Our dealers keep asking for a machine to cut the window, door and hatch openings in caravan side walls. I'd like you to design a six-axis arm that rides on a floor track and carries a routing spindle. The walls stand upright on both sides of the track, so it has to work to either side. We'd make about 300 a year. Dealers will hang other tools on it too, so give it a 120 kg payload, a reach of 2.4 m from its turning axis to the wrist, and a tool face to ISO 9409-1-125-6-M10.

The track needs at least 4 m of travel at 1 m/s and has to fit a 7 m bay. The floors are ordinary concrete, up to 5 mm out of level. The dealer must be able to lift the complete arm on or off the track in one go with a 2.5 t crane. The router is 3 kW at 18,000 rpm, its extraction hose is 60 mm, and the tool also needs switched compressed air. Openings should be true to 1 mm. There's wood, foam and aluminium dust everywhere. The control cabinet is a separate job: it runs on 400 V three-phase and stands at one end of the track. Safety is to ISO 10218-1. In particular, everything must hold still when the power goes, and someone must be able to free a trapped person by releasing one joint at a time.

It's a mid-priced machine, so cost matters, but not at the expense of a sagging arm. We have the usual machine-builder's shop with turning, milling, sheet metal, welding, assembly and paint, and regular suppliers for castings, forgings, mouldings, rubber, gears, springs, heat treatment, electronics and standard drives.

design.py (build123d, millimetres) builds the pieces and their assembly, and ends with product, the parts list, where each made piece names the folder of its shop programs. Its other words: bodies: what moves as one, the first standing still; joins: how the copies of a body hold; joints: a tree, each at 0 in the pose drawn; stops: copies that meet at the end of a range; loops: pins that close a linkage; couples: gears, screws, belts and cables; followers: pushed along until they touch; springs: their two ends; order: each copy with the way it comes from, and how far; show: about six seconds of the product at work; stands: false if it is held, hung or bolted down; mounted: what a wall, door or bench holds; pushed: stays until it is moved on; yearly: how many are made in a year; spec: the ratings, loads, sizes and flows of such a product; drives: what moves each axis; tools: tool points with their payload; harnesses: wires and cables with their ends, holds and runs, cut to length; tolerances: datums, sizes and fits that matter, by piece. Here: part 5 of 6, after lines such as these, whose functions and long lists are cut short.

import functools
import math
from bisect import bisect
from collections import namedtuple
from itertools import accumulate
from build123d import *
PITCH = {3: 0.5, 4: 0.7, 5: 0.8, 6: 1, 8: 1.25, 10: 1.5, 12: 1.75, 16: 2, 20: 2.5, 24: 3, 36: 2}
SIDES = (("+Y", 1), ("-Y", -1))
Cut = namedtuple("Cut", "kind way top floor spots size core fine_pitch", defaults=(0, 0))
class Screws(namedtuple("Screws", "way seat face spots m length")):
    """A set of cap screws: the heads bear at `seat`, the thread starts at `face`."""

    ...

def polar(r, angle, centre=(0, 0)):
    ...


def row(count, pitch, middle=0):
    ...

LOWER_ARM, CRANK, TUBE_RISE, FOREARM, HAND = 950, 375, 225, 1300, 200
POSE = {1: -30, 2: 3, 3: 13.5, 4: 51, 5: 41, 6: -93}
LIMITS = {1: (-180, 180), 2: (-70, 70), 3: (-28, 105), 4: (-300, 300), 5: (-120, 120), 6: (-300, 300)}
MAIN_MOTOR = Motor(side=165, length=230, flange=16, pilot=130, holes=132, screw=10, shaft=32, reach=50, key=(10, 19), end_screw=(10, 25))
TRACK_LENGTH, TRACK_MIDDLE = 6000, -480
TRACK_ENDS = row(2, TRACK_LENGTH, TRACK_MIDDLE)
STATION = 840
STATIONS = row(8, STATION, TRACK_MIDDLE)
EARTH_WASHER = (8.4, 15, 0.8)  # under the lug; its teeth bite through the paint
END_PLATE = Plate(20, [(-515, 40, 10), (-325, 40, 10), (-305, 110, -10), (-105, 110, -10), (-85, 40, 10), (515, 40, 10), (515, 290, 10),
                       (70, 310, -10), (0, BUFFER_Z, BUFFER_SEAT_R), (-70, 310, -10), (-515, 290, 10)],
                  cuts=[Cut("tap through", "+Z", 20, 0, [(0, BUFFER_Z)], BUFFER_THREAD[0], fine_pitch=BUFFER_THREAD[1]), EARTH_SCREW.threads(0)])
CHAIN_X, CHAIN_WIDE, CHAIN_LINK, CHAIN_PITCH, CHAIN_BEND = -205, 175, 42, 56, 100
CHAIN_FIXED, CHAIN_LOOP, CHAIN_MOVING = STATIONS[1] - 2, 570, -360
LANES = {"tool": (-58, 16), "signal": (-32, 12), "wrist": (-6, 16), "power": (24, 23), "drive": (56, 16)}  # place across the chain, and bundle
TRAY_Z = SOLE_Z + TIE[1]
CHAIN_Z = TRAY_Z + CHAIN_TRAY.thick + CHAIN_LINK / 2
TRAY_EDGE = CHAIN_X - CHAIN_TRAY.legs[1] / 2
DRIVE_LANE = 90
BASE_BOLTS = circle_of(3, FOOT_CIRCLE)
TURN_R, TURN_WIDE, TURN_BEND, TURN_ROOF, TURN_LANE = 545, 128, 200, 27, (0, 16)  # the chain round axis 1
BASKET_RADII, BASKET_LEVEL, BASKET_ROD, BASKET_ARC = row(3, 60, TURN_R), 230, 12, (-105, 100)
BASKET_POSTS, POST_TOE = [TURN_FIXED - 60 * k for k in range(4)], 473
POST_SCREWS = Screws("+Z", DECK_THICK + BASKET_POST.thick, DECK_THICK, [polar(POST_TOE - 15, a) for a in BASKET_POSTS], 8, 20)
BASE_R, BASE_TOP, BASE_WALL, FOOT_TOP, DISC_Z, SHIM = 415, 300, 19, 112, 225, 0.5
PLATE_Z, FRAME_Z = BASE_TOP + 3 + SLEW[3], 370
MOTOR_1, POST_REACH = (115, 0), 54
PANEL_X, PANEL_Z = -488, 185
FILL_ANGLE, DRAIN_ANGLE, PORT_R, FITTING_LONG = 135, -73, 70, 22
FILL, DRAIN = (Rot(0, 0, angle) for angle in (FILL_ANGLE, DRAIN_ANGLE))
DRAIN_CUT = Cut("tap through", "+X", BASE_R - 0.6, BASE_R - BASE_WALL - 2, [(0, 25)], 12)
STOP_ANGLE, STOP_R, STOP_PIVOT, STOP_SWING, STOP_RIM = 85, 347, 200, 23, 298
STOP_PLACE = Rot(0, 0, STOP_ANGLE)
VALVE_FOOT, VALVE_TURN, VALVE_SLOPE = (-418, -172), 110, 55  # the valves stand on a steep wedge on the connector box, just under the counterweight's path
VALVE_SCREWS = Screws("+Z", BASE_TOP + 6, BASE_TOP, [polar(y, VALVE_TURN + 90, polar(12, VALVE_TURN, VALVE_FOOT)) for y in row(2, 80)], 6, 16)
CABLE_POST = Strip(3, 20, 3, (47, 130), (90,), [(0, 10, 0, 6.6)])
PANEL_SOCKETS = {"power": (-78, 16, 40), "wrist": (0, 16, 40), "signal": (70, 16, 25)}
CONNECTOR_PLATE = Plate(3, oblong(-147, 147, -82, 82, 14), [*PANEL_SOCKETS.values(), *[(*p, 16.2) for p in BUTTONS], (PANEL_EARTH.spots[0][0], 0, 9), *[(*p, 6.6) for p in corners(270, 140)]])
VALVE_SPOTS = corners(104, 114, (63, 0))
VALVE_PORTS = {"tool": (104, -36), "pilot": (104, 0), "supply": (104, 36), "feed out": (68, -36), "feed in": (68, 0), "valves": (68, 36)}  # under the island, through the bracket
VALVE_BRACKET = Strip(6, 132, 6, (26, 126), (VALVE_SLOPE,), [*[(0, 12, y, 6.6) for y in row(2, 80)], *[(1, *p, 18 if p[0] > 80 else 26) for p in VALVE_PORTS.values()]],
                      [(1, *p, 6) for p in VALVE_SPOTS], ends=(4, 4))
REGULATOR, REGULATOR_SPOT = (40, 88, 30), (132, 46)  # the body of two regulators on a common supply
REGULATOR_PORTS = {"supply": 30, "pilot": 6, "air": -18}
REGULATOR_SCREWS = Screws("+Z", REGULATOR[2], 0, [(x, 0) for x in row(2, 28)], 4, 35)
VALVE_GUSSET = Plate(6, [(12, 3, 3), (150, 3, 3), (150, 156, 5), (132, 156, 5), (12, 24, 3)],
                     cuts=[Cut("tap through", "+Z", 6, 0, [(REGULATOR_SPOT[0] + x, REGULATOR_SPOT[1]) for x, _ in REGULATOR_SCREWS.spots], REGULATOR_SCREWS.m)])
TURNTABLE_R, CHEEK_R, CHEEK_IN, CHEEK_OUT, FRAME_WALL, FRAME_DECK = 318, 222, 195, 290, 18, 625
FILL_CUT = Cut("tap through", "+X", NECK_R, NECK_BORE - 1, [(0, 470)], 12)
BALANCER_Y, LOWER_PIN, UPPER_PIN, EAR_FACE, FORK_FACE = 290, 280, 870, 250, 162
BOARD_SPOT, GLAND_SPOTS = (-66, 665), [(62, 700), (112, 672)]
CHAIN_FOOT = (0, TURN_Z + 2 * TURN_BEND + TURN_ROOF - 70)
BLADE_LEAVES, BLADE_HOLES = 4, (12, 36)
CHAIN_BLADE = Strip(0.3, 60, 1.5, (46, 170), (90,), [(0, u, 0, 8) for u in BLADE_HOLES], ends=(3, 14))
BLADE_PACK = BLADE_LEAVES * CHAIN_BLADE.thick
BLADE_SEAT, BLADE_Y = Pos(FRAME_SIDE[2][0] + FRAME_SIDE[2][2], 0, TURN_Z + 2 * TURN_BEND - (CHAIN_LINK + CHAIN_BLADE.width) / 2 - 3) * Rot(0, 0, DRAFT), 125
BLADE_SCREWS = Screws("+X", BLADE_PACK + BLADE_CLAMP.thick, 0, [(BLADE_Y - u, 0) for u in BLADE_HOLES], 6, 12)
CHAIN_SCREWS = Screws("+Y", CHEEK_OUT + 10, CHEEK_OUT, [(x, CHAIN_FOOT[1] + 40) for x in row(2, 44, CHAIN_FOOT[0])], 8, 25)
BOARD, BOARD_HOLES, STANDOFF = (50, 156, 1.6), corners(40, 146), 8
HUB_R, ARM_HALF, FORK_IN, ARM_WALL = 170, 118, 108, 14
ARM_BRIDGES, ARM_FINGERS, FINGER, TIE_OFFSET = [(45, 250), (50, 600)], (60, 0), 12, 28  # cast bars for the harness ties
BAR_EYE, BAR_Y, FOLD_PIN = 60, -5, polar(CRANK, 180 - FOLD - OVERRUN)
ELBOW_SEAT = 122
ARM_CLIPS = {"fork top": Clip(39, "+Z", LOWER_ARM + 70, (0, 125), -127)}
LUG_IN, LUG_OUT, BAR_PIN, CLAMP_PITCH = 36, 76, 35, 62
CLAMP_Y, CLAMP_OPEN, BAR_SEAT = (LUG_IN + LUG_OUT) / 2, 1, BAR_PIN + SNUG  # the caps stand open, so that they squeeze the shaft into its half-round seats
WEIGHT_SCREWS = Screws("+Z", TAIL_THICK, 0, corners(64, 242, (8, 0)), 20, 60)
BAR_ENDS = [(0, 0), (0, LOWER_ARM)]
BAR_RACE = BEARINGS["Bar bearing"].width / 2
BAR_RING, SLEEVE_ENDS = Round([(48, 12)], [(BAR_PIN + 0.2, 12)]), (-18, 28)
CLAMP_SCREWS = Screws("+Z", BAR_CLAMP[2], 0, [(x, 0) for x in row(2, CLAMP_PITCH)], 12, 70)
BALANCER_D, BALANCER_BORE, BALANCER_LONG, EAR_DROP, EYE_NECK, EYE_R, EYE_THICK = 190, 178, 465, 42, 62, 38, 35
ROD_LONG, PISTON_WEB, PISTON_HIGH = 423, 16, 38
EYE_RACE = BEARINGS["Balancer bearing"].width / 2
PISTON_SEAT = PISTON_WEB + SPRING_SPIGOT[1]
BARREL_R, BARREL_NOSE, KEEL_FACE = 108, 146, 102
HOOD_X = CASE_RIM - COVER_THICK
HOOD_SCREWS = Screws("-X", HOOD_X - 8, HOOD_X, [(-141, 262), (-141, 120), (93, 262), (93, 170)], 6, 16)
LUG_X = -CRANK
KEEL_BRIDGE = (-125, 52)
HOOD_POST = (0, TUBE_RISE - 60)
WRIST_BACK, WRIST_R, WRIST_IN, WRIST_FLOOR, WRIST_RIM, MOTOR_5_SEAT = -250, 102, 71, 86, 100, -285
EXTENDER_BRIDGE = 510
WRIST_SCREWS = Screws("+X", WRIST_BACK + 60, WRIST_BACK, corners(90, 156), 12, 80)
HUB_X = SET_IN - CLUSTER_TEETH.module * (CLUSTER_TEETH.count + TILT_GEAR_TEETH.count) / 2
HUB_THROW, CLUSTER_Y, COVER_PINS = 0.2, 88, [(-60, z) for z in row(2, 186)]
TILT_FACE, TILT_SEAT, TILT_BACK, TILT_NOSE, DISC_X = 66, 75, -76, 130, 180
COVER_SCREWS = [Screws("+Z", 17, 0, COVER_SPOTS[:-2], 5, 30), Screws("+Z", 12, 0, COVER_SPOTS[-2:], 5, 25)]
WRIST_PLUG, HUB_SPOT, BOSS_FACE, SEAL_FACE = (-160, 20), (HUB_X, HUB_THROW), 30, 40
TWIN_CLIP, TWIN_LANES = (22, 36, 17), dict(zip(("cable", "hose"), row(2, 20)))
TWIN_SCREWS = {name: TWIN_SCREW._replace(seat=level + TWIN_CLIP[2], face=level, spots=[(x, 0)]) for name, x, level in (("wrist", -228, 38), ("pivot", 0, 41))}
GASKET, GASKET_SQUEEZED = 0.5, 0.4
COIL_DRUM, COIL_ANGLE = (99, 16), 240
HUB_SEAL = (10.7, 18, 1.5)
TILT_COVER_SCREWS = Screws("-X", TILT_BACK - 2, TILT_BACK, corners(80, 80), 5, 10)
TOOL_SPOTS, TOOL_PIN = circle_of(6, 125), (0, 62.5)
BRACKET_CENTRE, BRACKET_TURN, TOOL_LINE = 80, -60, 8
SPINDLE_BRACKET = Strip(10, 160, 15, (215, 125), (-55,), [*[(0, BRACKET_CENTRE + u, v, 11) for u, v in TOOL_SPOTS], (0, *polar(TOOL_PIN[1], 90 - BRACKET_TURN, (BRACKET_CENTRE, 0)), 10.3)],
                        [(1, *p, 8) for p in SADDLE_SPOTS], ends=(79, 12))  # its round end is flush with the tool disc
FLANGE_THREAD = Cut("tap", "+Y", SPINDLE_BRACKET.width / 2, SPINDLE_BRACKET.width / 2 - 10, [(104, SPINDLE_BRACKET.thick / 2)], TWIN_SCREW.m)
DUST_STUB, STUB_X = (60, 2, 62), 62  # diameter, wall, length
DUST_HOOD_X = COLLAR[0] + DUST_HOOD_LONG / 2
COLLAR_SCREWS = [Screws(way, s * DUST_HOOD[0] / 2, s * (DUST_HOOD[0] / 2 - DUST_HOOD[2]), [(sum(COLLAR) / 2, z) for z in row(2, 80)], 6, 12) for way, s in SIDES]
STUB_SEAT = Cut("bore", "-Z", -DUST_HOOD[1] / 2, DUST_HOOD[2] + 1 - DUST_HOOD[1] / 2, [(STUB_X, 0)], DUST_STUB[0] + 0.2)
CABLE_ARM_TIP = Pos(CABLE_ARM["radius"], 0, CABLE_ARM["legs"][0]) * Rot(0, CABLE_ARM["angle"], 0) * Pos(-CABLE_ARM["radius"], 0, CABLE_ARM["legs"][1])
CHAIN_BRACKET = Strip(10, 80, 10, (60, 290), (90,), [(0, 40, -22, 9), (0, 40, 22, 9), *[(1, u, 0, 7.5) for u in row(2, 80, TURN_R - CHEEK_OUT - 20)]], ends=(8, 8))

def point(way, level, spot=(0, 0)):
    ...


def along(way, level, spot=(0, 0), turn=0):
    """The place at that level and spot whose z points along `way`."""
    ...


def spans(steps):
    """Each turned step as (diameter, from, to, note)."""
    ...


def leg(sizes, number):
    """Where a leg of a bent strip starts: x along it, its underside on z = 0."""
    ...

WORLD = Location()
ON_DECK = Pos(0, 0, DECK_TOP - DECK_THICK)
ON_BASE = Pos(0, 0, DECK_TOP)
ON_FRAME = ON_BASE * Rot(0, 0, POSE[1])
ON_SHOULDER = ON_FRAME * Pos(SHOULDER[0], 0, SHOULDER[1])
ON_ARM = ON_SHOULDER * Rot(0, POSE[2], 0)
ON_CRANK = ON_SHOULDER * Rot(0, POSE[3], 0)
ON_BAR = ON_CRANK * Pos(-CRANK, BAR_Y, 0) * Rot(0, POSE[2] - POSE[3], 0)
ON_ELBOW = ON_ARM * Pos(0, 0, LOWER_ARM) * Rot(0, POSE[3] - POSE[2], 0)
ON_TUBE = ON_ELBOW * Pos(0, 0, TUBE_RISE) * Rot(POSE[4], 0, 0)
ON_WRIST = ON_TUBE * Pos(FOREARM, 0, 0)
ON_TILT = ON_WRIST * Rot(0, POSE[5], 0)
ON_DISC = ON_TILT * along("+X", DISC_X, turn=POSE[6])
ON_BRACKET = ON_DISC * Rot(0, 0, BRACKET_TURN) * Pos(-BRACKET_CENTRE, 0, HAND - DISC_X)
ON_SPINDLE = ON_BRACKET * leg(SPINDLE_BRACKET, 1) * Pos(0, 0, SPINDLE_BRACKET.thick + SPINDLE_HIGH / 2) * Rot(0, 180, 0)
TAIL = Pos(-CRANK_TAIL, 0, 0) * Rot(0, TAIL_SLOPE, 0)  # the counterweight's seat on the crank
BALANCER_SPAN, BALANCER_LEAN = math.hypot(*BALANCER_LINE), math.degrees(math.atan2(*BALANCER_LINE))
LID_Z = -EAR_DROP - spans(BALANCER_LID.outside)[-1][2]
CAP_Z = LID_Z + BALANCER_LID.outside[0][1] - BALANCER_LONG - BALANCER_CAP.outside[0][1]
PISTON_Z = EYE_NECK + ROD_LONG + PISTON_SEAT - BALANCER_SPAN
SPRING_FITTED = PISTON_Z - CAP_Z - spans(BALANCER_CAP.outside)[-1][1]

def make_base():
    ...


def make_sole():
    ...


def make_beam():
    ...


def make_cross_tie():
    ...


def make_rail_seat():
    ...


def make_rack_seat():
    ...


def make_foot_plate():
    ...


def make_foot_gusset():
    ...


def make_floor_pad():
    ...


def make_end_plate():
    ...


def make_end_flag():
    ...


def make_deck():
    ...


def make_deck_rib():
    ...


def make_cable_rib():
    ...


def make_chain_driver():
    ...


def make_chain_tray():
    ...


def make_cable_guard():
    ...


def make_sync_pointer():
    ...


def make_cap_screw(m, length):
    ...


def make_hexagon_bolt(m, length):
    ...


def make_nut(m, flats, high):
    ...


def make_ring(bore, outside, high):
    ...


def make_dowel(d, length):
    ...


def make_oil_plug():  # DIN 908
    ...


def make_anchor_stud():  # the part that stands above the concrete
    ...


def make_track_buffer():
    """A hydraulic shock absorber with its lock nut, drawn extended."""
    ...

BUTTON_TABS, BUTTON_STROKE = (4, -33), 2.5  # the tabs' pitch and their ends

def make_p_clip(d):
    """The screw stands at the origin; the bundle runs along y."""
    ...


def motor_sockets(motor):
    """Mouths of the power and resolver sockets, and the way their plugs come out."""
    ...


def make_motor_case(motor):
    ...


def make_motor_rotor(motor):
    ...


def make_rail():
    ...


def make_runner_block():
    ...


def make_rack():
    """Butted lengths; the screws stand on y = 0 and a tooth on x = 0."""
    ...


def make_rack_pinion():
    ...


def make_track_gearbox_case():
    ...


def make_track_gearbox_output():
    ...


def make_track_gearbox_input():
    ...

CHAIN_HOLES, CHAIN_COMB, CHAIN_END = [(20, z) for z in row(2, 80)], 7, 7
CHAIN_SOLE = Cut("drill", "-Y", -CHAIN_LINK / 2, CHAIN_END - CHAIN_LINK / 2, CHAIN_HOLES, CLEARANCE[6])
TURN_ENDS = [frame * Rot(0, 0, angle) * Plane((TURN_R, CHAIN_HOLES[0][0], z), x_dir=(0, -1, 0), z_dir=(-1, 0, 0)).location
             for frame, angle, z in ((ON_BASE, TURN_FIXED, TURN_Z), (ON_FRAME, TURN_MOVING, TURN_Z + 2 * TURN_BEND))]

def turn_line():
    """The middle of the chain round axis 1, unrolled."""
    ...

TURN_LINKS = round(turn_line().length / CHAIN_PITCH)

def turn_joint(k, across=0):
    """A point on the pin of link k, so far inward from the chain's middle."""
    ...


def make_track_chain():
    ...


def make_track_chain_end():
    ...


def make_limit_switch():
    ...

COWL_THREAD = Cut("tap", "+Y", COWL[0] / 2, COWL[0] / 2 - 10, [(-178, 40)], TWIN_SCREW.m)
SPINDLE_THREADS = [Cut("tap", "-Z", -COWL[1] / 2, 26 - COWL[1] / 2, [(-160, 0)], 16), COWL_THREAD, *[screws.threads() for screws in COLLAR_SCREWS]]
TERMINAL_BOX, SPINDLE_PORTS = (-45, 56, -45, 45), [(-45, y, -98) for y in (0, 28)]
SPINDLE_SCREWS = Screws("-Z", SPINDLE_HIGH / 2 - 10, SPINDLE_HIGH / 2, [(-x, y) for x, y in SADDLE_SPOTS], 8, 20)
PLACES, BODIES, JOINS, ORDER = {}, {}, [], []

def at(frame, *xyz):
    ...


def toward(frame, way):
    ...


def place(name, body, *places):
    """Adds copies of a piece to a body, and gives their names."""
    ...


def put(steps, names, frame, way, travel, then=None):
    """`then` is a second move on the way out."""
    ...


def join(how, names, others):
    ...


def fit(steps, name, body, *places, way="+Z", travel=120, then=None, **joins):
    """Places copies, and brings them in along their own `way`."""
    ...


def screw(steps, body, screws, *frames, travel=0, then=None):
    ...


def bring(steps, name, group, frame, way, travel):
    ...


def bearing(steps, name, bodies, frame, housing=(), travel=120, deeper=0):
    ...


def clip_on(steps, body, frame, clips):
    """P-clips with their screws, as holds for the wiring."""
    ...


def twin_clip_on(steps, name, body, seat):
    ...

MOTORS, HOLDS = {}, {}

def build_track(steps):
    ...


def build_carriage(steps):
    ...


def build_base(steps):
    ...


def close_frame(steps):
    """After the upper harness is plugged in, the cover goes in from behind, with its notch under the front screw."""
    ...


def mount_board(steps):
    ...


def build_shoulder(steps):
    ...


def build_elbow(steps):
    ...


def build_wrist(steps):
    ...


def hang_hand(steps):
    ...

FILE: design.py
def close_wrist(steps):
    for (way, s), name in zip(SIDES, ("Wrist gear cover", "Wrist cable cover")):
        cover = ON_WRIST * along(way, s * (WRIST_RIM + GASKET_SQUEEZED))
        fit(steps, "Wrist gasket", "tube", cover * Pos(0, 0, -(GASKET + GASKET_SQUEEZED) / 2))
        fit(steps, name, "tube", cover)
        for screws in COVER_SCREWS:
            screw(steps, "tube", screws, cover)
    centre = ON_WRIST * along("+Y", WRIST_RIM + GASKET_SQUEEZED + SEAL_FACE, (HUB_X, -HUB_THROW))
    fit(steps, "Bonded seal", "tube", centre)
    fit(steps, "Hub nut", "tube", centre * Pos(0, 0, HUB_SEAL[2]))
    fit(steps, "Oil plug", "tube", ON_WRIST * along("+Y", WRIST_RIM + GASKET_SQUEEZED) * Pos(*WRIST_PLUG, SEAL_FACE))
    for name, screws in TWIN_SCREWS.items():
        twin_clip_on(steps, name, "tube", PLACES["Wrist gear cover"][0] * along("+Z", screws.face, screws.spots[0]))
    fit(steps, "Tilt cover", "tilt", ON_TILT * along("-X", TILT_BACK), travel=20, then=toward(ON_WRIST, (0, 0, 200)))
    screw(steps, "tilt", TILT_COVER_SCREWS, ON_TILT, then=toward(ON_WRIST, (0, 0, 200)))


def hang_upper_arm(steps):
    group, wrist = [], []
    build_elbow(group)
    build_wrist(wrist)
    bring(group, "wrist", wrist, ON_WRIST, "+X", 400)
    screw(group, "tube", WRIST_SCREWS, ON_WRIST, travel=400)
    hang_hand(group)
    steps += [{"group": "upper arm", "steps": group}, {"put": ["@upper arm"], "path": [toward(ON_ELBOW, (45, 0, 0)), toward(ON_ARM, (0, 0, 300))]}]
    for way, s in SIDES:
        def level(y):
            return ON_ELBOW * along(way, s * y)

        lip = fit(steps, "V ring", "upper arm", level(KEEL_FACE))
        fit(steps, "Elbow seal", "lower arm", level(FORK_IN + 2), press=["Lower arm-1"])
        shaft = fit(steps, "Elbow shaft", "upper arm", level(LUG_IN), press=lip)
        join("press", bearing(steps, "Elbow bearing", ("lower arm", "upper arm"), level(ELBOW_SEAT), ["Lower arm-1"]), shaft)
        fit(steps, "Grease shield", "upper arm", level(145))
        fit(steps, "Elbow spacer", "upper arm", level(145.5))
        fit(steps, "Lock nut KM13", "upper arm", level(151))


def hang_bar(steps):
    group = []
    bar = fit(group, "Parallel bar", "bar", ON_BAR)
    for spot, body in zip(BAR_ENDS, ("crank", "upper arm")):
        eye = ON_BAR * along("+Y", 0, spot)
        ring = bearing(group, "Bar bearing", ("bar", body), eye * Pos(0, 0, -BAR_RACE), bar)
        fit(group, "Circlip 80", "bar", eye * Pos(0, 0, BAR_RACE + 0.05), snap=bar)
        shaft = fit(group, "Bar shaft", body, eye * Pos(0, 0, -LUG_OUT - BAR_Y), travel=200)
        fit(group, "Adapter sleeve", body, eye, press=ring + shaft)
        fit(group, "Bar ring", body, eye * Pos(0, 0, SLEEVE_ENDS[1]))
        fit(group, "Bar ring", body, eye * along("-Z", SLEEVE_ENDS[0]))
    bring(steps, "bar", group, ON_CRANK, "+Z", 200)


def clamp_bar(steps):
    for frame, way, level, spot, turn, body in ((ON_CRANK, "+Z", CLAMP_OPEN, lambda y: (-CRANK, y), 0, "crank"), (ON_ELBOW, "-X", LUG_X - CLAMP_OPEN, lambda y: (y, 0), 90, "upper arm")):
        away = toward(frame, (-500, 0, 200 * (way == "+Z")))
        clamps = [frame * along(way, level, spot(y), turn) for y in row(2, 2 * CLAMP_Y)]
        fit(steps, "Bar clamp", body, *clamps, travel=60, then=away)
        screw(steps, body, CLAMP_SCREWS, *clamps, travel=80, then=away)


def balancer_frame(s):
    """On the upper pin: z along the rod, y outward."""
    return ON_ARM * Pos(0, s * BALANCER_Y, UPPER_PIN) * Rot(0, BALANCER_LEAN - POSE[2], 0) * Rot(0, 0, 90 - 90 * s)


def hang_balancer(steps, way, s, side):
    top, shell, pull, group = balancer_frame(s), f"{side} balancer", f"{side} rod", []
    low, across = top * Pos(0, 0, -BALANCER_SPAN), along("+Y", -EYE_THICK / 2, turn=180)
    tube = fit(group, "Balancer tube", shell, top * Pos(0, 0, CAP_Z + 8))
    lid = fit(group, "Balancer lid", shell, top * Pos(0, 0, LID_Z), weld=tube)
    ear = fit(group, "Balancer ear", shell, top * across, way="+Y", weld=lid)
    inside = []
    fit(inside, "Balancer rod", pull, low * Pos(0, 0, EYE_NECK - 20))
    fit(inside, "Balancer piston", pull, top * Pos(0, 0, PISTON_Z - PISTON_SEAT))
    inside.append({"put": place("Guide band", pull, top * Pos(0, 0, PISTON_Z + 3)), "in_place": "wound"})
    fit(inside, "Piston nut", pull, top * Pos(0, 0, PISTON_Z - PISTON_SEAT + PISTON_WEB))
    bring(group, f"{side} piston", inside, top, "-Z", 500)
    for name in ("Balancer spring", "Inner balancer spring"):
        fit(group, name, shell, top * Pos(0, 0, PISTON_Z - SPRING_FITTED), way="-Z", travel=500)
    cap = fit(group, "Balancer cap", shell, top * Pos(0, 0, CAP_Z), way="-Z")
    fit(group, "Rod bush", shell, top * Pos(0, 0, CAP_Z + 16.5), way="-Z", press=cap)
    fit(group, "Rod wiper", shell, top * Pos(0, 0, CAP_Z + 11), way="-Z", press=cap)
    eye = fit(group, "Balancer eye", pull, low * across, way="-Y")
    ends = ((top, shell, "lower arm", ear, "Upper", FORK_FACE), (low, pull, "frame", eye, "Lower", EAR_FACE))
    for frame, body, link, housing, which, face in ends:
        ring = bearing(group, "Balancer bearing", (body, link), frame * along("+Y", -EYE_RACE), housing)
        fit(group, "Circlip 52", body, frame * along("+Y", EYE_RACE + 0.05), snap=housing)
        fit(steps, f"{which} balancer pin", link, frame * along("+Y", face - 40 - BALANCER_Y), press=ring)
    bring(steps, shell, group, top, "+Y", 200)
    for frame, _, link, *_ in ends:
        fit(steps, "Balancer washer", link, frame * along("+Y", EYE_RACE))
        fit(steps, "Lock nut KM5", link, frame * along("+Y", EYE_RACE + 3))


def build_tooling(steps):
    group = []
    shelf = fit(group, "Valve bracket", "carriage", ON_WEDGE)
    fit(group, "Valve gusset", "carriage", ON_WEDGE * along("-Y", VALVE_BRACKET.width / 2 + VALVE_GUSSET.thick), way="-Z", weld=shelf)
    fit(group, "Air regulator", "carriage", ON_REGULATOR)
    screw(group, "carriage", REGULATOR_SCREWS, ON_REGULATOR, travel=90)
    bring(steps, "valve wedge", group, ON_WEDGE, "+Z", 200)
    screw(steps, "carriage", VALVE_SCREWS, ON_BASE)
    fit(steps, "Valve island", "carriage", ON_VALVES)
    screw(steps, "carriage", Screws("+Z", 8, 0, VALVE_SPOTS, 6, 12), ON_VALVES, travel=60)
    group, start = [], ON_BASE * Pos(0, 0, BASKET_LEVEL) * Rot(0, 0, BASKET_ARC[0])
    rails = fit(group, "Basket rail", "carriage", start)
    posts = fit(group, "Basket post", "carriage", *[ON_BASE * Rot(0, 0, a) * Pos(POST_TOE, 0, 0) * Rot(0, 0, 180) for a in BASKET_POSTS], way="-Z", weld=rails)
    for name in ("Inner basket rail", "Outer basket rail"):
        rails = rails + fit(group, name, "carriage", start, weld=posts)
    fit(group, "Basket end", "carriage", start * along("-Y", 0), weld=rails)
    steps += [{"group": "basket", "steps": group}, {"put": ["@basket"], "path": [[0, 0, 180], [1000, 0, 0]]}]
    for spot, angle in zip(POST_SCREWS.spots, BASKET_POSTS):
        screw(steps, "carriage", POST_SCREWS._replace(spots=[spot]), ON_DECK, travel=120, then=[*polar(400, angle), 0])
    clip_on(steps, "lower arm", ON_ARM, ARM_CLIPS)
    fit(steps, "Chain bracket", "frame", ON_CHAIN_BRACKET)
    screw(steps, "frame", CHAIN_SCREWS, ON_FRAME)
    fit(steps, "Chain spacer", "carriage", *[TURN_ENDS[0] * along("+Y", -CHAIN_LINK / 2 - BASKET_ROD, spot) for spot in CHAIN_HOLES])
    put(steps, place("Turn chain", "carriage", TURN_ENDS[0]) + place("Turn chain end", "frame", TURN_ENDS[1]), WORLD, "+X", 700)
    screw(steps, "carriage", Screws("+Y", CHAIN_SOLE.floor, 0, CHAIN_HOLES, 6, 25), TURN_ENDS[0], travel=80)
    screw(steps, "frame", Screws("+Y", TURN_ROOF + CHAIN_BRACKET.thick, 0, CHAIN_HOLES, 6, 16), TURN_ENDS[1])
    seat, leaves = ON_FRAME * BLADE_SEAT, enumerate(row(BLADE_LEAVES, CHAIN_BLADE.thick, BLADE_Y))
    for name, level, y in [*[("Chain blade", k * CHAIN_BLADE.thick, y) for k, y in leaves], ("Blade clamp", BLADE_PACK, BLADE_Y)]:
        fit(steps, name, "frame", seat * along("+X", level, (y, 0), 180), way="+Y", travel=70, then=toward(seat, (400, 0, 0)))
    screw(steps, "frame", BLADE_SCREWS, seat)
    fit(steps, "Spindle bracket", "disc", ON_BRACKET)
    screw(steps, "disc", Screws("+Z", HAND - DISC_X + SPINDLE_BRACKET.thick, 0, TOOL_SPOTS, 10, 25), ON_DISC)
    twin_clip_on(steps, "flange", "disc", ON_BRACKET * along("+Y", FLANGE_THREAD.top, FLANGE_THREAD.spots[0], -90))
    shaft = place("Spindle shaft", "cutter", ON_SPINDLE)
    put(steps, place("Spindle body", "disc", ON_SPINDLE) + shaft, ON_SPINDLE, "-Z", 100)
    screw(steps, "disc", SPINDLE_SCREWS, ON_SPINDLE)
    fit(steps, "Router cutter", "cutter", ON_SPINDLE, way="+X", press=shaft)
    group, sleeve = [], ON_SPINDLE * Pos(DUST_HOOD_X, 0, 0)
    hood = fit(group, "Dust hood", "disc", sleeve)
    fit(group, "Dust stub", "disc", sleeve * Pos(STUB_X, 0, STUB_SEAT.floor - DUST_STUB[2] / 2) * Rot(0, 90, 0), way="+X", weld=hood)
    bring(steps, "dust hood", group, sleeve, "+X", 280)
    for screws in COLLAR_SCREWS:
        screw(steps, "disc", screws, ON_SPINDLE)
    fit(steps, "Cable arm", "disc", ON_CABLE_ARM)
    twin_clip_on(steps, "arm", "disc", ON_CABLE_ARM * CABLE_ARM_TIP * Rot(0, 0, 90))
    twin_clip_on(steps, "cowl", "disc", ON_SPINDLE * along("+Y", COWL_THREAD.top, COWL_THREAD.spots[0], 180))


PANEL = ON_BASE * along("-X", PANEL_X, (0, PANEL_Z))
BASE_POST = ON_BASE * along("-Z", DISC_Z, (POST_REACH + 10, 0), 180)
FRAME_POST = ON_FRAME * along("+Z", FRAME_Z, (0, POST_REACH + 10), -90)
ON_BOARD = ON_FRAME * along("+Y", STANDOFF - CHEEK_OUT, BOARD_SPOT, 180)
ON_WEDGE = ON_BASE * along("+Z", BASE_TOP, VALVE_FOOT, VALVE_TURN)
ON_VALVES = ON_WEDGE * leg(VALVE_BRACKET, 1) * Pos(0, 0, VALVE_BRACKET.thick)
ON_REGULATOR = ON_WEDGE * along("+Y", VALVE_BRACKET.width / 2 + VALVE_GUSSET.thick, REGULATOR_SPOT, 180)
ON_CHAIN_BRACKET = ON_FRAME * along("+Y", CHEEK_OUT, CHAIN_FOOT, -90)
ON_STOP = ON_BASE * STOP_PLACE * Pos(STOP_R, 0, STOP_PIVOT) * Rot(-STOP_SWING, 0, 0)
GREASE_LINES = {name: (body, wall, cut, (wall * along(way, level, (PORT_R, 0)), wall * along("-X", cut.floor, cut.spots[0]))) for name, body, wall, cut, way, level in (
    ("Grease fill", "frame", ON_FRAME * FILL, FILL_CUT, "+Z", FRAME_Z), ("Grease drain", "carriage", ON_BASE * DRAIN, DRAIN_CUT, "-Z", DISC_Z))}
ON_LID = ON_FRAME * Pos(0, 0, FRAME_DECK)
CHAIN_ENDS = [Plane((CHAIN_X, y, z), x_dir=(0, 1, 0), z_dir=(1, 0, 0)).location for y, z in ((CHAIN_FIXED, CHAIN_Z), (CHAIN_MOVING, CHAIN_Z + 2 * CHAIN_BEND))]
ELBOW_POST = ON_ELBOW * along("+X", HOOD_X - 1.6 - CABLE_POST.thick, (0, HOOD_POST[1] - 10), 90)

ON_CABLE_ARM = ON_SPINDLE * along("-Z", SPINDLE_THREADS[0].top + 22, SPINDLE_THREADS[0].spots[0], 220)
TRAYS = [Pos(TRAY_EDGE, y, TRAY_Z) for y in row(len(STATIONS) - 1, STATION, TRACK_MIDDLE)]

ROBOT = []
build_track(ORDER)
build_carriage(ORDER)
build_base(ROBOT)
build_shoulder(ROBOT)
hang_bar(ROBOT)
hang_upper_arm(ROBOT)
clamp_bar(ROBOT)
close_frame(ROBOT)
mount_board(ROBOT)
put(ROBOT, place("Counterweight", "crank", ON_CRANK), ON_CRANK * TAIL, "-Z", 100)
screw(ROBOT, "crank", WEIGHT_SCREWS, ON_CRANK * TAIL)
for (WAY, SIGN), SIDE in zip(SIDES, ("left", "right")):
    hang_balancer(ROBOT, WAY, SIGN, SIDE)
bring(ORDER, "robot", ROBOT, WORLD, "+Z", 500)
for SPOT in BASE_BOLTS:
    fit(ORDER, "Base washer", "carriage", ON_BASE * Pos(*SPOT, FOOT_TOP), travel=250)
    fit(ORDER, "Base bolt", "carriage", ON_BASE * Pos(*SPOT, FOOT_TOP + 4), travel=250)
close_wrist(ORDER)
build_tooling(ORDER)
fit(ORDER, "Cable hood", "upper arm", ON_ELBOW, way="-X")
screw(ORDER, "upper arm", HOOD_SCREWS, ON_ELBOW)


# ---------------------------------------------------------------- wiring
# The controller stands in a cabinet of its own; its cables come in at the track's near end.
# 400 V: eight inverters in the cabinet. Track and axes 1 to 3 take 10 A, axes 4 and 5 take 5 A, axis 6 takes 2 A, the spindle 6 A. The spindle's inverter brakes the cutter, also when the mains fails.
# 24 V brake rail, 6 A: the cabinet's brake contactor. Each brake of the robot is fed through its changeover button on the base.
# 24 V release rail, 2 A: from ahead of that contactor. A pressed button puts its one brake on this rail, also after a stop.
# The track's brake has its release button on the cabinet, where a 1.2 Ah battery feeds this rail when the mains fails.
# Earth: a core of the phases' size to each motor, and 10 mm2 to a screw on the track and to one on the base. Fuses and the mains switch are in the cabinet; the measuring board has its own fuse.
# 24 V logic rail, 1 A: the cabinet's supply, for the measuring board, the valves and the overtravel switch.
# 5 V and 3 V: the measuring board's regulators. It reads the six resolvers and answers over RS-485; without the 24 V its cell feeds the 3 V, and it goes on counting turns.
# Stop buttons, gate switches and the overtravel switch open the cabinet's two-channel chain, which drops the 400 V and brake contactors.
PHASES = (("U", "black"), ("V", "brown"), ("W", "grey"))
SERVO = {**dict.fromkeys(("T", 1, 2, 3), (2.5, 10)), 4: (0.75, 5), 5: (0.75, 5), 6: (0.5, 2)}  # mm2, amps
BRAKE_AMPS = 0.8
BRAKE_FEED = [("BRAKE", "red", 6 * BRAKE_AMPS), ("RELEASE", "orange", BRAKE_AMPS), ("0V", "blue", 6 * BRAKE_AMPS)]
BUS = [("+24V", "brown", 0.2), ("GND", "blue", 0.2), ("A", "white", 0.05), ("B", "black", 0.05)]
SWITCH = [("+24V", "brown", 0.05), ("LIMIT", "black", 0.05), ("GND", "blue", 0.05)]
VALVES = [*[(f"Y{k}", colour, 0.1) for k, colour in enumerate(("white", "green", "yellow", "grey", "pink"), 1)], ("GND", "blue", 0.5)]
SPINDLE_CORES = [*[(f"{phase}S", colour, 6) for phase, colour in PHASES], ("PE", "green-yellow", 0)]


def motor_cores(n):
    return [*[(f"{phase}{n}", colour, SERVO[n][1]) for phase, colour in PHASES], ("PE", "green-yellow", 0), (f"BRAKE{n}", "red", BRAKE_AMPS), ("0V", "blue", BRAKE_AMPS)]


def flex(net, start, end, mm2, colour, amps):
    return [net, start, end, f"{mm2} mm2 flex 600 V {colour}", amps]


def motor_wires(n, starts, end, first=0):
    """Loose fine-stranded wires, which bear the twist of axes 1 and 4."""
    return [flex(net, start, f"{end}.{first + k}", SERVO[n][0] if k <= 4 else 0.5, colour, amps) for k, (start, (net, colour, amps)) in enumerate(zip(starts, motor_cores(n)), 1)]


def pins(end, first, count):
    return [f"{end}.{first + k + 1}" for k in range(count)]


def from_panel(n):
    return [*pins("power" if n <= 3 else "wrist", 4 * ((n - 1) % 3), 4), f"b{n}.2", "return.1"]


def cable(kind, d, start, end, cores, first=(0, 0)):
    """`first` counts the pins that other cables take at each end."""
    return {"kind": f"{len(cores)}x{kind} robot cable", "d": d, "from": start, "to": end,
            "cores": [[net, str(first[0] + k), str(first[1] + k), colour, amps] for k, (net, colour, amps) in enumerate(cores, 1)]}


def motor_cable(n, start, d):
    return cable(f"{SERVO[n][0]} screened", d, start, f"m{n}", motor_cores(n))


def floor_cables(axes, mm2, d):
    return [cable(f"{mm2} screened", d, "cabinet", "base", motor_cores(n)[:4], (4 * k, 4 * k)) for k, n in enumerate(axes)]


def resolver_nets(n):
    """Three twisted pairs, and the screen's drain wire."""
    return "EXC", "GND", f"SIN{n}+", f"SIN{n}-", f"COS{n}+", f"COS{n}-", "GND"


def resolver_cable(n, start, first=0):
    cores = [(net, colour, 0.02) for net, colour in zip(resolver_nets(n), ("white", "brown", "green", "yellow", "grey", "pink", "black"))]
    return {**cable("0.14", 5, start, f"r{n}", cores, (first, 0)), "kind": "7x0.14 screened robot cable, three twisted pairs and drain wire"}


def spindle_cable(start, end):
    return cable("1.5 screened", TOOL_LINE, start, end, SPINDLE_CORES)


def hose(start, end):
    return {"kind": "grey PU hose 8x6", "d": TOOL_LINE, "from": start, "to": end}


def socket(on, by, frame, mouth, out, **more):
    return {"on": on, "by": by, "at": at(frame, *mouth), "out": toward(frame, out), "fitted_in_place": True, **more}


def motor_ends(n, plugs, angled=None, **more):
    motor = MOTORS["track" if n == "T" else f"axis {n}"]
    mouths, out = motor_sockets(motor.sizes)
    return {f"{kind}{n}": socket(motor.case, f"{plug} {count}", motor.frame, mouth, out, keyed=f"coding {n}", **({"exit": angled} if angled else {}), **more)
            for kind, plug, count, mouth in zip("mr", plugs, (6, 8), mouths)}


def inline(count, y, way, mate):
    return {"by": f"Mini-Fit 2x{count // 2}", "body": "frame", "at": at(ON_FRAME, 10, y, 565), "out": toward(ON_FRAME, way), "row": toward(ON_FRAME, "+Y"), "mates": mate, "fitted_in_place": True}


def hold(frame, spot, way, **how):
    return {**how, "at": at(frame, *spot), "along": toward(frame, way)}


def via(frame, *points):
    return [at(frame, *p) for p in points]


def covered(cover, *run):
    return {"via": list(run), "cover": cover}


def service_coil(turn):
    """The spare length behind motor 5, with which it is plugged in ahead of the extender's mouth."""
    return via(ON_TUBE, *[(EXTENDER_BRIDGE + 75 + 8 * k, *polar(52, turn + 90 * (k + 2))) for k in range(6)])


def wrist_coil():
    """Over the top of axis 5, and on for a turn and a half or so to the trunnion's clip."""
    wrap = 810 - COIL_ANGLE + POSE[5]
    return via(ON_WRIST, *[point("Y", -99 - 17 * k / 14, polar(62, 90 - wrap * k / 14)) for k in range(14)])


def floor_harness(name, lane, ends, runs, cables, **more_holds):
    """From the near end along the tray, through the chain and under the deck."""
    across = LANES[lane][0]
    holds = {key: hold(frame, (CHAIN_COMB, 0, across), "+X", by=part) for key, part, frame in zip(("fixed", "moving"), ("Track chain-1", "Track chain end-1"), CHAIN_ENDS)}
    in_chain = round(2 * (CHAIN_LOOP - CHAIN_COMB) - CHAIN_FIXED - CHAIN_MOVING + math.pi * CHAIN_BEND)
    entry = TRACK_ENDS[0] - END_PLATE.thick
    return {"name": name, "ends": {"cabinet": {"by": "open", "at": [CHAIN_X + across, entry, CHAIN_Z], "out": [0, 1, 0]}, **ends},
            "holds": {**holds, **{key: clip for key, clip in HOLDS.items() if key.startswith(lane + " ")}, **more_holds},
            "runs": [["cabinet", CHAIN_FIXED + CHAIN_COMB - entry, "fixed"], {"via": ["fixed", in_chain, [CHAIN_X + across, CHAIN_LOOP + CHAIN_BEND, CHAIN_Z + CHAIN_BEND], "moving"], "chain": True}, *runs], "cables": cables}


def panel_socket(lane, by):
    return socket(f"{lane.title()} socket-1", by, PANEL, (*PANEL_SOCKETS[lane][:2], CONNECTOR_PLATE.thick + 26), "+Z")


def panel_leads(lane):
    return socket(f"{lane.title()} socket-1", "mould", PANEL, (*PANEL_SOCKETS[lane][:2], CONNECTOR_PLATE.thick - 22), "-Z")


def button_tabs(n):
    """1 is closed to 2 at rest, and 3 while the button is pressed."""
    seat = PLACES["Release switch"][n - 1]
    return socket(f"Release switch-{n}", "solder", seat, (0, 0, BUTTON_TABS[1]), "-Z", row=toward(seat, "+X"), pitch=BUTTON_TABS[0])


def earth_lug(n, way):
    seat = PLACES["Earth lock washer"][n - 1]
    return {"on": f"Earth screw-{n}", "by": "ring M8", "at": at(seat, 0, 0, EARTH_WASHER[2]), "out": toward(seat, way), "row": toward(seat, "+Z")}


def valve_port(name, by="fitting"):
    return socket("Valve island-1", by, ON_VALVES, (*VALVE_PORTS[name], 0), "-Z")


def regulator_port(name):
    return socket("Air regulator-1", "fitting", ON_REGULATOR, (-REGULATOR[0] / 2, REGULATOR_PORTS[name], REGULATOR[2] / 2), "-X")


def regulated_air(name, length):
    return {"name": f"{name.title()} air", "after": "Valve island-1", "ends": {"regulator": regulator_port(name), "island": valve_port(name)}, "runs": [["regulator", length, "island"]], "cables": [hose("regulator", "island")]}


def tool_line(line, end, along_arm, loop):
    """From the elbow on, cable and hose hang singly. The first free length winds round the arm with axis 4, the loop behind the wrist round the hand with axes 5 and 6."""
    aside = TWIN_LANES[line]
    return ["barrel", along_arm, *via(ON_ELBOW, (250, 150 + aside, 90), (520, 230 + aside, 50), (800, 200, 130)), f"{line} wrist", 229, f"{line} pivot",
            loop, *via(ON_WRIST * Pos(-aside / 2, 0, aside / 2), (70, 200, -20), (50, 300, -150), (0, 190, -260), (30, 70, -160)), f"{line} flange",
            405, f"{line} cowl", 320, *via(ON_SPINDLE, (-270, 75, -20), (-285, 75, -110)), f"{line} arm", 290, *via(ON_SPINDLE, (-200, 110, -150)), end]


def grease_hose(name, length):
    ends = {end: socket(f"Hose fitting-{PLACES['Hose fitting'].index(seat) + 1}", "fitting", seat, (0, 0, FITTING_LONG), "+Z") for end, seat in zip(("reducer", "plug"), GREASE_LINES[name][-1])}
    return {"name": name, "after": ends["plug"]["on"], "ends": ends, "runs": [["reducer", length, "plug"]], "cables": [{"kind": "PU hose 10x8", "d": 10, "from": "reducer", "to": "plug"}]}


TURN_POINTS = [at(turn_joint(k), 0, 0, 0) for k in range(1, TURN_LINKS)]
HARNESSES = [
    floor_harness("Floor power", "power", {"base": panel_socket("power", "M40 12")},
                  [covered("grey sleeve", "moving", 575, [-215, -470, 215], [-320, -370, 190], "power 1", 76, "power 2", 445, [-690, -160, 385], "base")],
                  floor_cables((1, 2, 3), 2.5, 10.1)),
    floor_harness("Floor wrist", "wrist", {"base": panel_socket("wrist", "M40 15")},
                  [covered("grey sleeve", "moving", 555, [-230, -440, 225], [-290, -330, 195], "wrist 1", 76, "wrist 2", 450, [-690, -85, 385], "base")],
                  [*floor_cables((4, 5, 6), 0.75, 6.9), cable("1", 6.3, "cabinet", "base", BRAKE_FEED, (12, 12))]),
    {**floor_harness("Floor signal", "signal", {"base": panel_socket("signal", "M23 4"), "earth": earth_lug(2, "+Y"),
                                               "switch": socket("Limit switch-1", "M12 3", PLACES["Limit switch"][0], (-32, 0, 12), "-X", exit=[0, -1, 0])},
                     [["moving", 550, [-245, -415, 235], [-265, -300, 205], "signal 1", 76, "signal 2", 400, [-650, 0, 400], "base"], ["signal 2", 125, "switch"], ["signal 2", 430, [-565, -62, 325], [-600, 20, 370], "earth"]],
                     [cable("0.25 screened", 5.3, "cabinet", "base", BUS), cable("0.25", 4.3, "cabinet", "switch", SWITCH, (4, 0))]),
     "wires": [["PE", "cabinet.8", "earth.1", "10 mm2 flex green-yellow"]]},
    floor_harness("Track motor", "drive", motor_ends("T", ("M23", "M17")),
                  [["moving", 310, [-75, -455, 290], "drive 1", 495, "drive 2", 428, "behind"], ["behind", 325, "mT"], ["behind", 290, "rT"]],
                  [motor_cable("T", "cabinet", 11), resolver_cable("T", "cabinet", 6)], behind=hold(ON_DECK, (DRIVE_LANE, 570, -36), "+Y")),
    floor_harness("Tool feed", "tool", {"feed": valve_port("feed in", "M17 4"), "valves": valve_port("valves", "M12 6"), "air": regulator_port("air")},
                  [["moving", 215, [-308, -415, 295], "tool 1", 310, "tool 2", 200, "tool 3", 76, "tool 4"], covered("grey sleeve", "tool 4", 620, [-630, 170, 400], [-570, 220, 620], "fan"),
                   ["fan", 215, "feed"], ["fan", 228, "valves"], ["fan", 195, "air"]],
                  [spindle_cable("cabinet", "feed"), cable("0.25", 5.6, "cabinet", "valves", VALVES, (4, 0)), hose("cabinet", "air")],
                  fan=hold(ON_BASE, (-520, 120, 335), (0.2, -1, 0))),
    regulated_air("supply", 190), regulated_air("pilot", 240),
    {"name": "Earth", "ends": {"cabinet": {"by": "open", "at": at(PLACES["Earth lock washer"][0], 130, -50, 30), "out": [-1, 0, 0]}, "track": earth_lug(1, "+X")},
     "runs": [["cabinet", 140, "track"]], "wires": [["PE", "cabinet.1", "track.1", "10 mm2 green-yellow"]]},
    grease_hose("Grease fill", 165), grease_hose("Grease drain", 400),
    {"name": "Lower", "after": "Shoulder frame-1",
     "ends": {**{lane: panel_leads(lane) for lane in PANEL_SOCKETS}, **{f"b{n}": button_tabs(n) for n in POSE},
              "bus": {"board": "Measuring board-1", "ref": "J3"}, "board": {"board": "Measuring board-1", "ref": "J2"},
              **motor_ends(1, ("M23", "M17")), **motor_ends(2, ("M23", "M17"), toward(ON_FRAME, "-Y"), after="Frame cover-1"),
              "m3": motor_ends(3, ("M23", "M17"), toward(ON_FRAME, "+Y"), after="Frame cover-1")["m3"],
              "return": hold(ON_FRAME, (-40, 0, 585), "-X", by="splice", body="frame"), "x4": inline(6, 135, "-X", "Upper.x4"), "x56": inline(12, 170, "-X", "Upper.x56")},
     "holds": {"base": hold(ON_BASE, (0, 0, 105), "+Z", tie="Cable post-1"), "frame": hold(ON_FRAME, (0, 0, 490), "+Z", tie="Cable post-2"), "panel": hold(PANEL, (0, 0, -150), "-Z"),
               **{name: HOLDS[name] for name in ("Power gland +Y", "Signal gland +Y", "Power gland -Y", "lead")}},
     "runs": [covered("ties", "power", 555, *via(ON_BASE, (-70, -10, 40)), "base"), ["signal", 555, *via(ON_BASE, (-70, 20, 40)), "base"],
              covered("ties", "wrist", 140, "panel", 430, *via(ON_BASE, (-70, 0, 45)), "base"), *[["panel", length, f"b{n}"] for n, length in zip(POSE, (170, 145, 135, 135, 145, 170))],
              ["base", 432, "frame"], ["frame", 130, "m1"], ["frame", 190, "r1"], ["frame", 120, "return"], ["frame", 350, *via(ON_FRAME, (-60, -130, 580)), "bus"],
              covered("ties", "frame", 250, *via(ON_FRAME, (-70, 85, 570)), "x4"), covered("ties", "frame", 305, *via(ON_FRAME, (-90, 100, 570)), "x56"),
              covered("sleeve", "frame", 440, *via(ON_FRAME, (10, 100, 590), (80, 205, 590), (108, 228, 650)), "Power gland +Y", 245, "m2"),
              covered("sleeve", "frame", 440, *via(ON_FRAME, (0, -110, 585), (30, -210, 595), (56, -228, 670)), "Power gland -Y", 275, *via(ON_FRAME, (85, -345, 645), (160, -315, 615)), "lead", 255, "m3"),
              ["frame", 390, *via(ON_FRAME, (-30, -140, 585), (-50, -225, 620)), "board"],
              ["frame", 435, *via(ON_FRAME, (-30, 120, 595), (20, 225, 610)), "Signal gland +Y", 300, "r2"]],
     "wires": [*[wire for n, end, first in ((1, "m1", 0), (2, "m2", 0), (3, "m3", 0), (4, "x4", 0), (5, "x56", 0), (6, "x56", 6)) for wire in motor_wires(n, from_panel(n), end, first)],
               *[flex(net, f"b{n - 1}.{tab}" if n > 1 else f"wrist.{first}", f"b{n}.{tab}", 1, colour, amps) for (net, colour, amps), first, tab in zip(BRAKE_FEED, (13, 14), (1, 3)) for n in POSE],
               flex("0V", "wrist.15", "return.1", 1, *BRAKE_FEED[2][1:])],
     "cables": [*[resolver_cable(n, "board", 7 * (n - 1)) for n in (1, 2)], cable("0.25 screened", 5.3, "signal", "bus", BUS)]},
    {"name": "Upper", "after": "@upper arm",
     "ends": {"board": {"board": "Measuring board-1", "ref": "J1", "fitted_in_place": True}, "x4": inline(6, 135, "+X", "Lower.x4"), "x56": inline(12, 170, "+X", "Lower.x56"),
              "r3": motor_ends(3, ("M23", "M17"), toward(ON_FRAME, "+Y"))["r3"], **motor_ends(4, ("M17", "M12"), toward(ON_ELBOW, (0, -0.6, -0.8))),
              **motor_ends(5, ("M17", "M12"), after="@axis 5 motor"), **motor_ends(6, ("M12 power", "M8"), toward(ON_TILT, "-Y"))},
     "holds": {**{name: HOLDS[name] for name in ("Harness gland +Z", "Signal gland -Y", "case", "pocket", "trunnion")},
               **{name: hold(ON_ARM, (x - 15.5, y, z + TIE_OFFSET), "+Z", tie="Lower arm-1") for name, y, (x, z) in zip(("hub", "fork"), ARM_FINGERS, ARM_BRIDGES)},
               "keel": hold(ON_ELBOW, (KEEL_BRIDGE[0] + TIE_OFFSET, 0, KEEL_BRIDGE[1] - 15.5), "-X", tie="Elbow housing-1"), "split": hold(ON_ELBOW, (-250, -12, 38), (-0.96, 0, 0.28)),
               "hood": hold(ON_TUBE, (HOOD_X + 14, 0, -9.8), "+X", tie="Cable post-3"), "extender": hold(ON_TUBE, (EXTENDER_BRIDGE + TIE_OFFSET, 0, -13.7), "+X", tie="Arm extender-1", after="Arm extender-1")},
     "runs": [["board", 245, *via(ON_FRAME, (30, -232, 690)), "Signal gland -Y", 250, *via(ON_FRAME, (125, -350, 705), (145, -400, 760)), "r3"],
              ["board", 785, *via(ON_FRAME, (0, -245, 650), (130, -220, 575), (255, -90, 565), (245, 70, 560)), "Harness gland +Z"], ["x4", 170, "Harness gland +Z"], ["x56", 180, "Harness gland +Z"],
              covered("ties", "Harness gland +Z", 605, *via(ON_SHOULDER, (-10, 95, -60)), "hub", 370, "fork", 485, *via(ON_ELBOW, (10, 0, -30)), "keel", 160, "split", 265,
                      *via(ON_ELBOW, (-335, 0, 130)), "hood"), ["hood", 855, "extender"],
              ["split", 350, *via(ON_ELBOW, (-305, -70, 74), (-285, -185, 62)), "case"], ["case", 440, *via(ON_ELBOW, (80, -245, 40)), "m4"], ["case", 390, *via(ON_ELBOW, (80, -255, 45)), "r4"],
              covered("sleeve", "extender", 560, *service_coil(0), "m5"), ["extender", 560, *service_coil(180), "r5"], covered("ties", "extender", 665, *via(ON_TUBE, (760, -73, 0), (1040, -88, 5)), "pocket"),
              ["pocket", 810, *wrist_coil(), "trunnion"], *[["trunnion", length, *via(ON_TILT, (-40, -120, -12), (-16, -118, 6), (-6, -95, 10), (-10, -65, z)), end] for length, z, end in ((195, 0, "m6"), (195, 12, "r6"))]],
     "wires": [*motor_wires(5, pins("x56", 0, 6), "m5"), *motor_wires(6, pins("x56", 6, 6), "m6")],
     "cables": [motor_cable(4, "x4", 8.1), *[resolver_cable(n, "board", 7 * (n - 3)) for n in (3, 4, 5, 6)]]},
    {"name": "Tool",
     "ends": {"feed": valve_port("feed out", "M17 4"), "valve": {**valve_port("tool"), "after": "Valve island-1"},
              **{end: socket("Spindle body-1", by, ON_SPINDLE, port, "-X") for end, by, port in zip(("spindle", "air"), ("M17 4", "fitting"), SPINDLE_PORTS)}},
     "holds": {**{name: clip for name, clip in HOLDS.items() if name.startswith(("cheek", "fork top", "barrel", *TWIN_LANES))},
               **{key: hold(frame, (CHAIN_COMB, 0, TURN_LANE[0]), "+X", by=part) for key, part, frame in zip(("fixed", "moving"), ("Turn chain-1", "Turn chain end-1"), TURN_ENDS)}},
     "runs": [["feed", 830, *via(ON_BASE, (-430, 150, 312), (-340, 400, 290)), "fixed"], ["valve", 900, *via(ON_BASE, (-445, 150, 312), (-350, 410, 290)), "fixed"],
              ["fixed", round(sum(map(math.dist, TURN_POINTS, TURN_POINTS[1:])) + 2 * (turn_line().length / TURN_LINKS - CHAIN_COMB)), *TURN_POINTS, "moving"],  # through the chain round axis 1
              ["moving", 415, *via(ON_FRAME, (-100, 440, 670)), "cheek"],
              covered("conduit 29", "cheek", 1505, *via(ON_FRAME, (-170, 370, 1100), (-200, 430, 1500), (-70, 370, 1840)), "fork top"),
              ["fork top", 460, *via(ON_ELBOW, (70, 150, 140), (0, 200, 220), (0, 150, 290)), "barrel"], tool_line("cable", "spindle", 1160, 890), tool_line("hose", "air", 1125, 970)],
     "cables": [spindle_cable("feed", "spindle"), hose("valve", "air")]}]

# ---------------------------------------------------------------- at work: a window is routed out of an upright wall
WINDOW_WIDE = 900
OFF_WALL, WINDOW_TOP, WINDOW_MIDDLE, WINDOW_SILL, TOOL_UP = ({f"axis {n}": angle for n, angle in enumerate(angles, 1)} for angles in (
    (-2, -7, 0, 0, -2, 5), (1, 1, 0, 0, -3, 8), (0, 4, 11, 15, -6, -6), (-3, 13, 23, 32, 3, -15), (-25, -12, -8, -42, -122, 55)))
SHOW = [{"move": {**move, "spindle": 1440 * k}, "seconds": seconds} for k, (move, seconds) in enumerate((
    (WINDOW_TOP, 0.3), ({"track": -WINDOW_WIDE}, 1.3), (WINDOW_MIDDLE, 0.4), (WINDOW_SILL, 0.4), ({"track": 0}, 1.3), (WINDOW_MIDDLE, 0.4), (WINDOW_TOP, 0.4),
    (OFF_WALL, 0.4), (TOOL_UP, 1.4)), 1)]


# ---------------------------------------------------------------- joints and drives
def hinge(name, on, moves, frame, way="+Z", **more):
    return {"name": name, "type": "hinge", "on": on, "moves": moves, "at": at(frame, 0, 0, 0), "axis": toward(frame, way), **more}


def main_axis(number, on, moves, frame, way, **more):
    return hinge(f"axis {number}", on, moves, frame, way, range=[limit - POSE[number] for limit in LIMITS[number]], **more)


def pin(between, frame):
    return {"between": between, "at": at(frame, 0, 0, 0), "axis": toward(frame, "+Y")}


def follows(joint, drive, ratio, follower, driver, **more):
    return {"follows": joint, "drive": drive, "ratio": ratio, "between": [follower, driver], **more}


def made(name, material, finish, **more):
    return {name: {"folder": name.lower().replace(" ", "_"), "material": material, "finish": finish, **more}}


def bought(what, material, finish, grams, **more):
    return {"bought": what, "material": material, "finish": finish, "grams": grams, **more}


def thread(male, d, pitch, start, end):
    return {"male": male, "d": d, "pitch": pitch, "from": [0, 0, start], "to": [0, 0, end]}


def tapped(cuts, frame=WORLD):
    return [{"male": False, "d": c.size, "pitch": c.fine_pitch or PITCH[c.size], "from": at(frame, *point(c.way, c.top, spot)), "to": at(frame, *point(c.way, c.floor, spot))}
            for c in cuts if c.kind.startswith("tap") for spot in c.spots]


def screwed(sizes):
    """The threads of a turned piece."""
    return [thread(male, d, note, z0, z1) for male, steps in ((True, sizes.outside), (False, sizes.inside)) for d, z0, z1, note in spans(steps) if note not in (None, "ground")] + tapped(sizes.cuts)


def strip_threads(sizes):
    return [t for k, x, y, m in sizes.taps for t in tapped([Cut("tap", "+Z", sizes.thick, 0, [(x, y)], m)], leg(sizes, k))]


def copies(name, piece):
    return [where * piece for where in PLACES[name]]


MAIN_RATIO, HAND_RATIO, TRACK_RATIO = 185, 89, 10
# Within FOLD, with 120 kg at 250 beyond the tool face or with none, weight asks at most 1650 Nm of axis 2 (4100 without balancers) and 1300 of axis 3.
# The peak of axis 5 is what its teeth bear; the others are the motors'.
RATINGS = {"track": (4500, 11000, 1000), "axis 1": (3100, 7800, 95), "axis 2": (3100, 7800, 95), "axis 3": (3100, 7800, 95),
           "axis 4": (530, 1300, 210), "axis 5": (640, 1200, 150), "axis 6": (240, 600, 210)}  # rated, peak, speed
BALANCERS = {"left": balancer_frame(1), "right": balancer_frame(-1)}
ORANGE, SLATE, OLIVE = "#d8481e paint", "#3a4046 paint", "#77734e paint"
MAIN_SERVO = "AC servo motor 400 V, 20 Nm, 3000 rpm, 10 A, with resolver and 24 V brake"
ARM_SERVO = "AC servo motor 400 V, 10 Nm, 3000 rpm, 5 A, with resolver and 24 V brake"
HAND_SERVO = "AC servo motor 400 V, 3.2 Nm, 3300 rpm, 2 A, with resolver and 24 V brake"
MAIN_REDUCER = "two-stage cycloidal reducer 185:1, 4400 Nm, with main bearings and seal"
HOLLOW_REDUCER = "hollow two-stage cycloidal reducer 185:1, 3100 Nm, with seal and matched pinion"
HAND_REDUCER = "compact cycloidal reducer 89:1, 340 Nm, with output bearing and seal"
TRACK_GEARBOX = "right-angle planetary gearbox 10:1, 450 Nm, with clamp hub"
TRACK_CHAIN = f"energy chain 157 x 28, bend radius {CHAIN_BEND}, with steel end brackets"
TURN_CHAIN = f"energy chain 98 x 28 for circular travel, bend radius {TURN_BEND}, with steel end brackets"
RELEASE_BUTTON = "panel push button 16 mm, momentary changeover, flush, 3 A"
SLEWING_RING = "sealed bolted crossed roller bearing 420 x 590 x 45"
RAIL_SET = "profile rail and carriage 35, long, 6000 long, 60.2 kN"
RACK_SET = "hardened rack and pinion set, module 4, 6000 long"
BEVEL_PAIR = "lapped bevel gear pair 12:45, module 2"
SPINDLE = "routing spindle motor 400 V 3 kW, 18000 rpm, 6 A, with shrink chuck"
ROBOT_KG, TRACK_KG, CARRIAGE_KG, TOOLING_KG = 1825, 1400, 370, 45

if __name__ == "__main__":
    assembly = Compound(children=[
        *copies("Sole", make_sole()),  # Sole
        *copies("Cross tie", make_cross_tie()),  # Cross tie
        *copies("Beam", make_beam()),  # Beam
        *copies("Rail seat", make_rail_seat()),  # Rail seat
        *copies("Foot plate", make_foot_plate()),  # Foot plate
        *copies("Foot gusset", make_foot_gusset()),  # Foot gusset
        *copies("Rack seat", make_rack_seat()),  # Rack seat
        *copies("End flag", make_end_flag()),  # End flag
        *copies("End plate", make_end_plate()),  # End plate
        *copies("Earth lock washer", make_ring(*EARTH_WASHER)),  # Earth lock washer
        *copies("Earth screw", make_cap_screw(8, 16)),  # Earth screw
        *copies("Floor pad", make_floor_pad()),  # Floor pad
        *copies("Levelling nut", make_nut(20, 30, 10)),  # Levelling nut
        *copies("Levelling bolt", make_hexagon_bolt(20, 60)),  # Levelling bolt
        *copies("Anchor stud", make_anchor_stud()),  # Anchor stud
        *copies("Anchor nut", make_nut(16, 24, 14.8)),  # Anchor nut
        *copies("Track buffer", make_track_buffer()),  # Track buffer
        *copies("Rail", make_rail()),  # Rail
        *copies("Runner block", make_runner_block()),  # Runner block
        *copies("Rack", make_rack()),  # Rack
        *copies("Rack pinion", make_rack_pinion()),  # Rack pinion
        *copies("Pinion washer", make_ring(13.5, 44, 4)),  # Pinion washer
        *copies("Chain tray", make_chain_tray()),  # Chain tray
        *copies("Track chain", make_track_chain()),  # Track chain
        *copies("Track chain end", make_track_chain_end()),  # Track chain end
        *copies("Deck", make_deck()),  # Deck
        *copies("Deck rib", make_deck_rib()),  # Deck rib
        *copies("Cable rib", make_cable_rib()),  # Cable rib
        *copies("Cable guard", make_cable_guard()),  # Cable guard
        *copies("Clip 23", make_p_clip(23)),  # Clip 23
        *copies("Clip 16", make_p_clip(16)),  # Clip 16
        *copies("Clip 12", make_p_clip(12)),  # Clip 12
        *copies("Chain driver", make_chain_driver()),  # Chain driver
        *copies("Limit switch", make_limit_switch()),  # Limit switch
        *copies("Track gearbox case", make_track_gearbox_case()),  # Track gearbox case
        *copies("Track gearbox output", make_track_gearbox_output()),  # Track gearbox output
        *copies("Track gearbox input", make_track_gearbox_input()),  # Track gearbox input
        *copies("Access plug", make_oil_plug()),  # Access plug
        *copies("Main motor case", make_motor_case(MAIN_MOTOR)),  # Main motor case
        *copies("Main motor rotor", make_motor_rotor(MAIN_MOTOR)),  # Main motor rotor
        *copies("Sync pointer", make_sync_pointer()),  # Sync pointer
        *copies("Guide pin", make_dowel(12, 30)),  # Guide pin
        *copies("Base", make_base()),  # Base
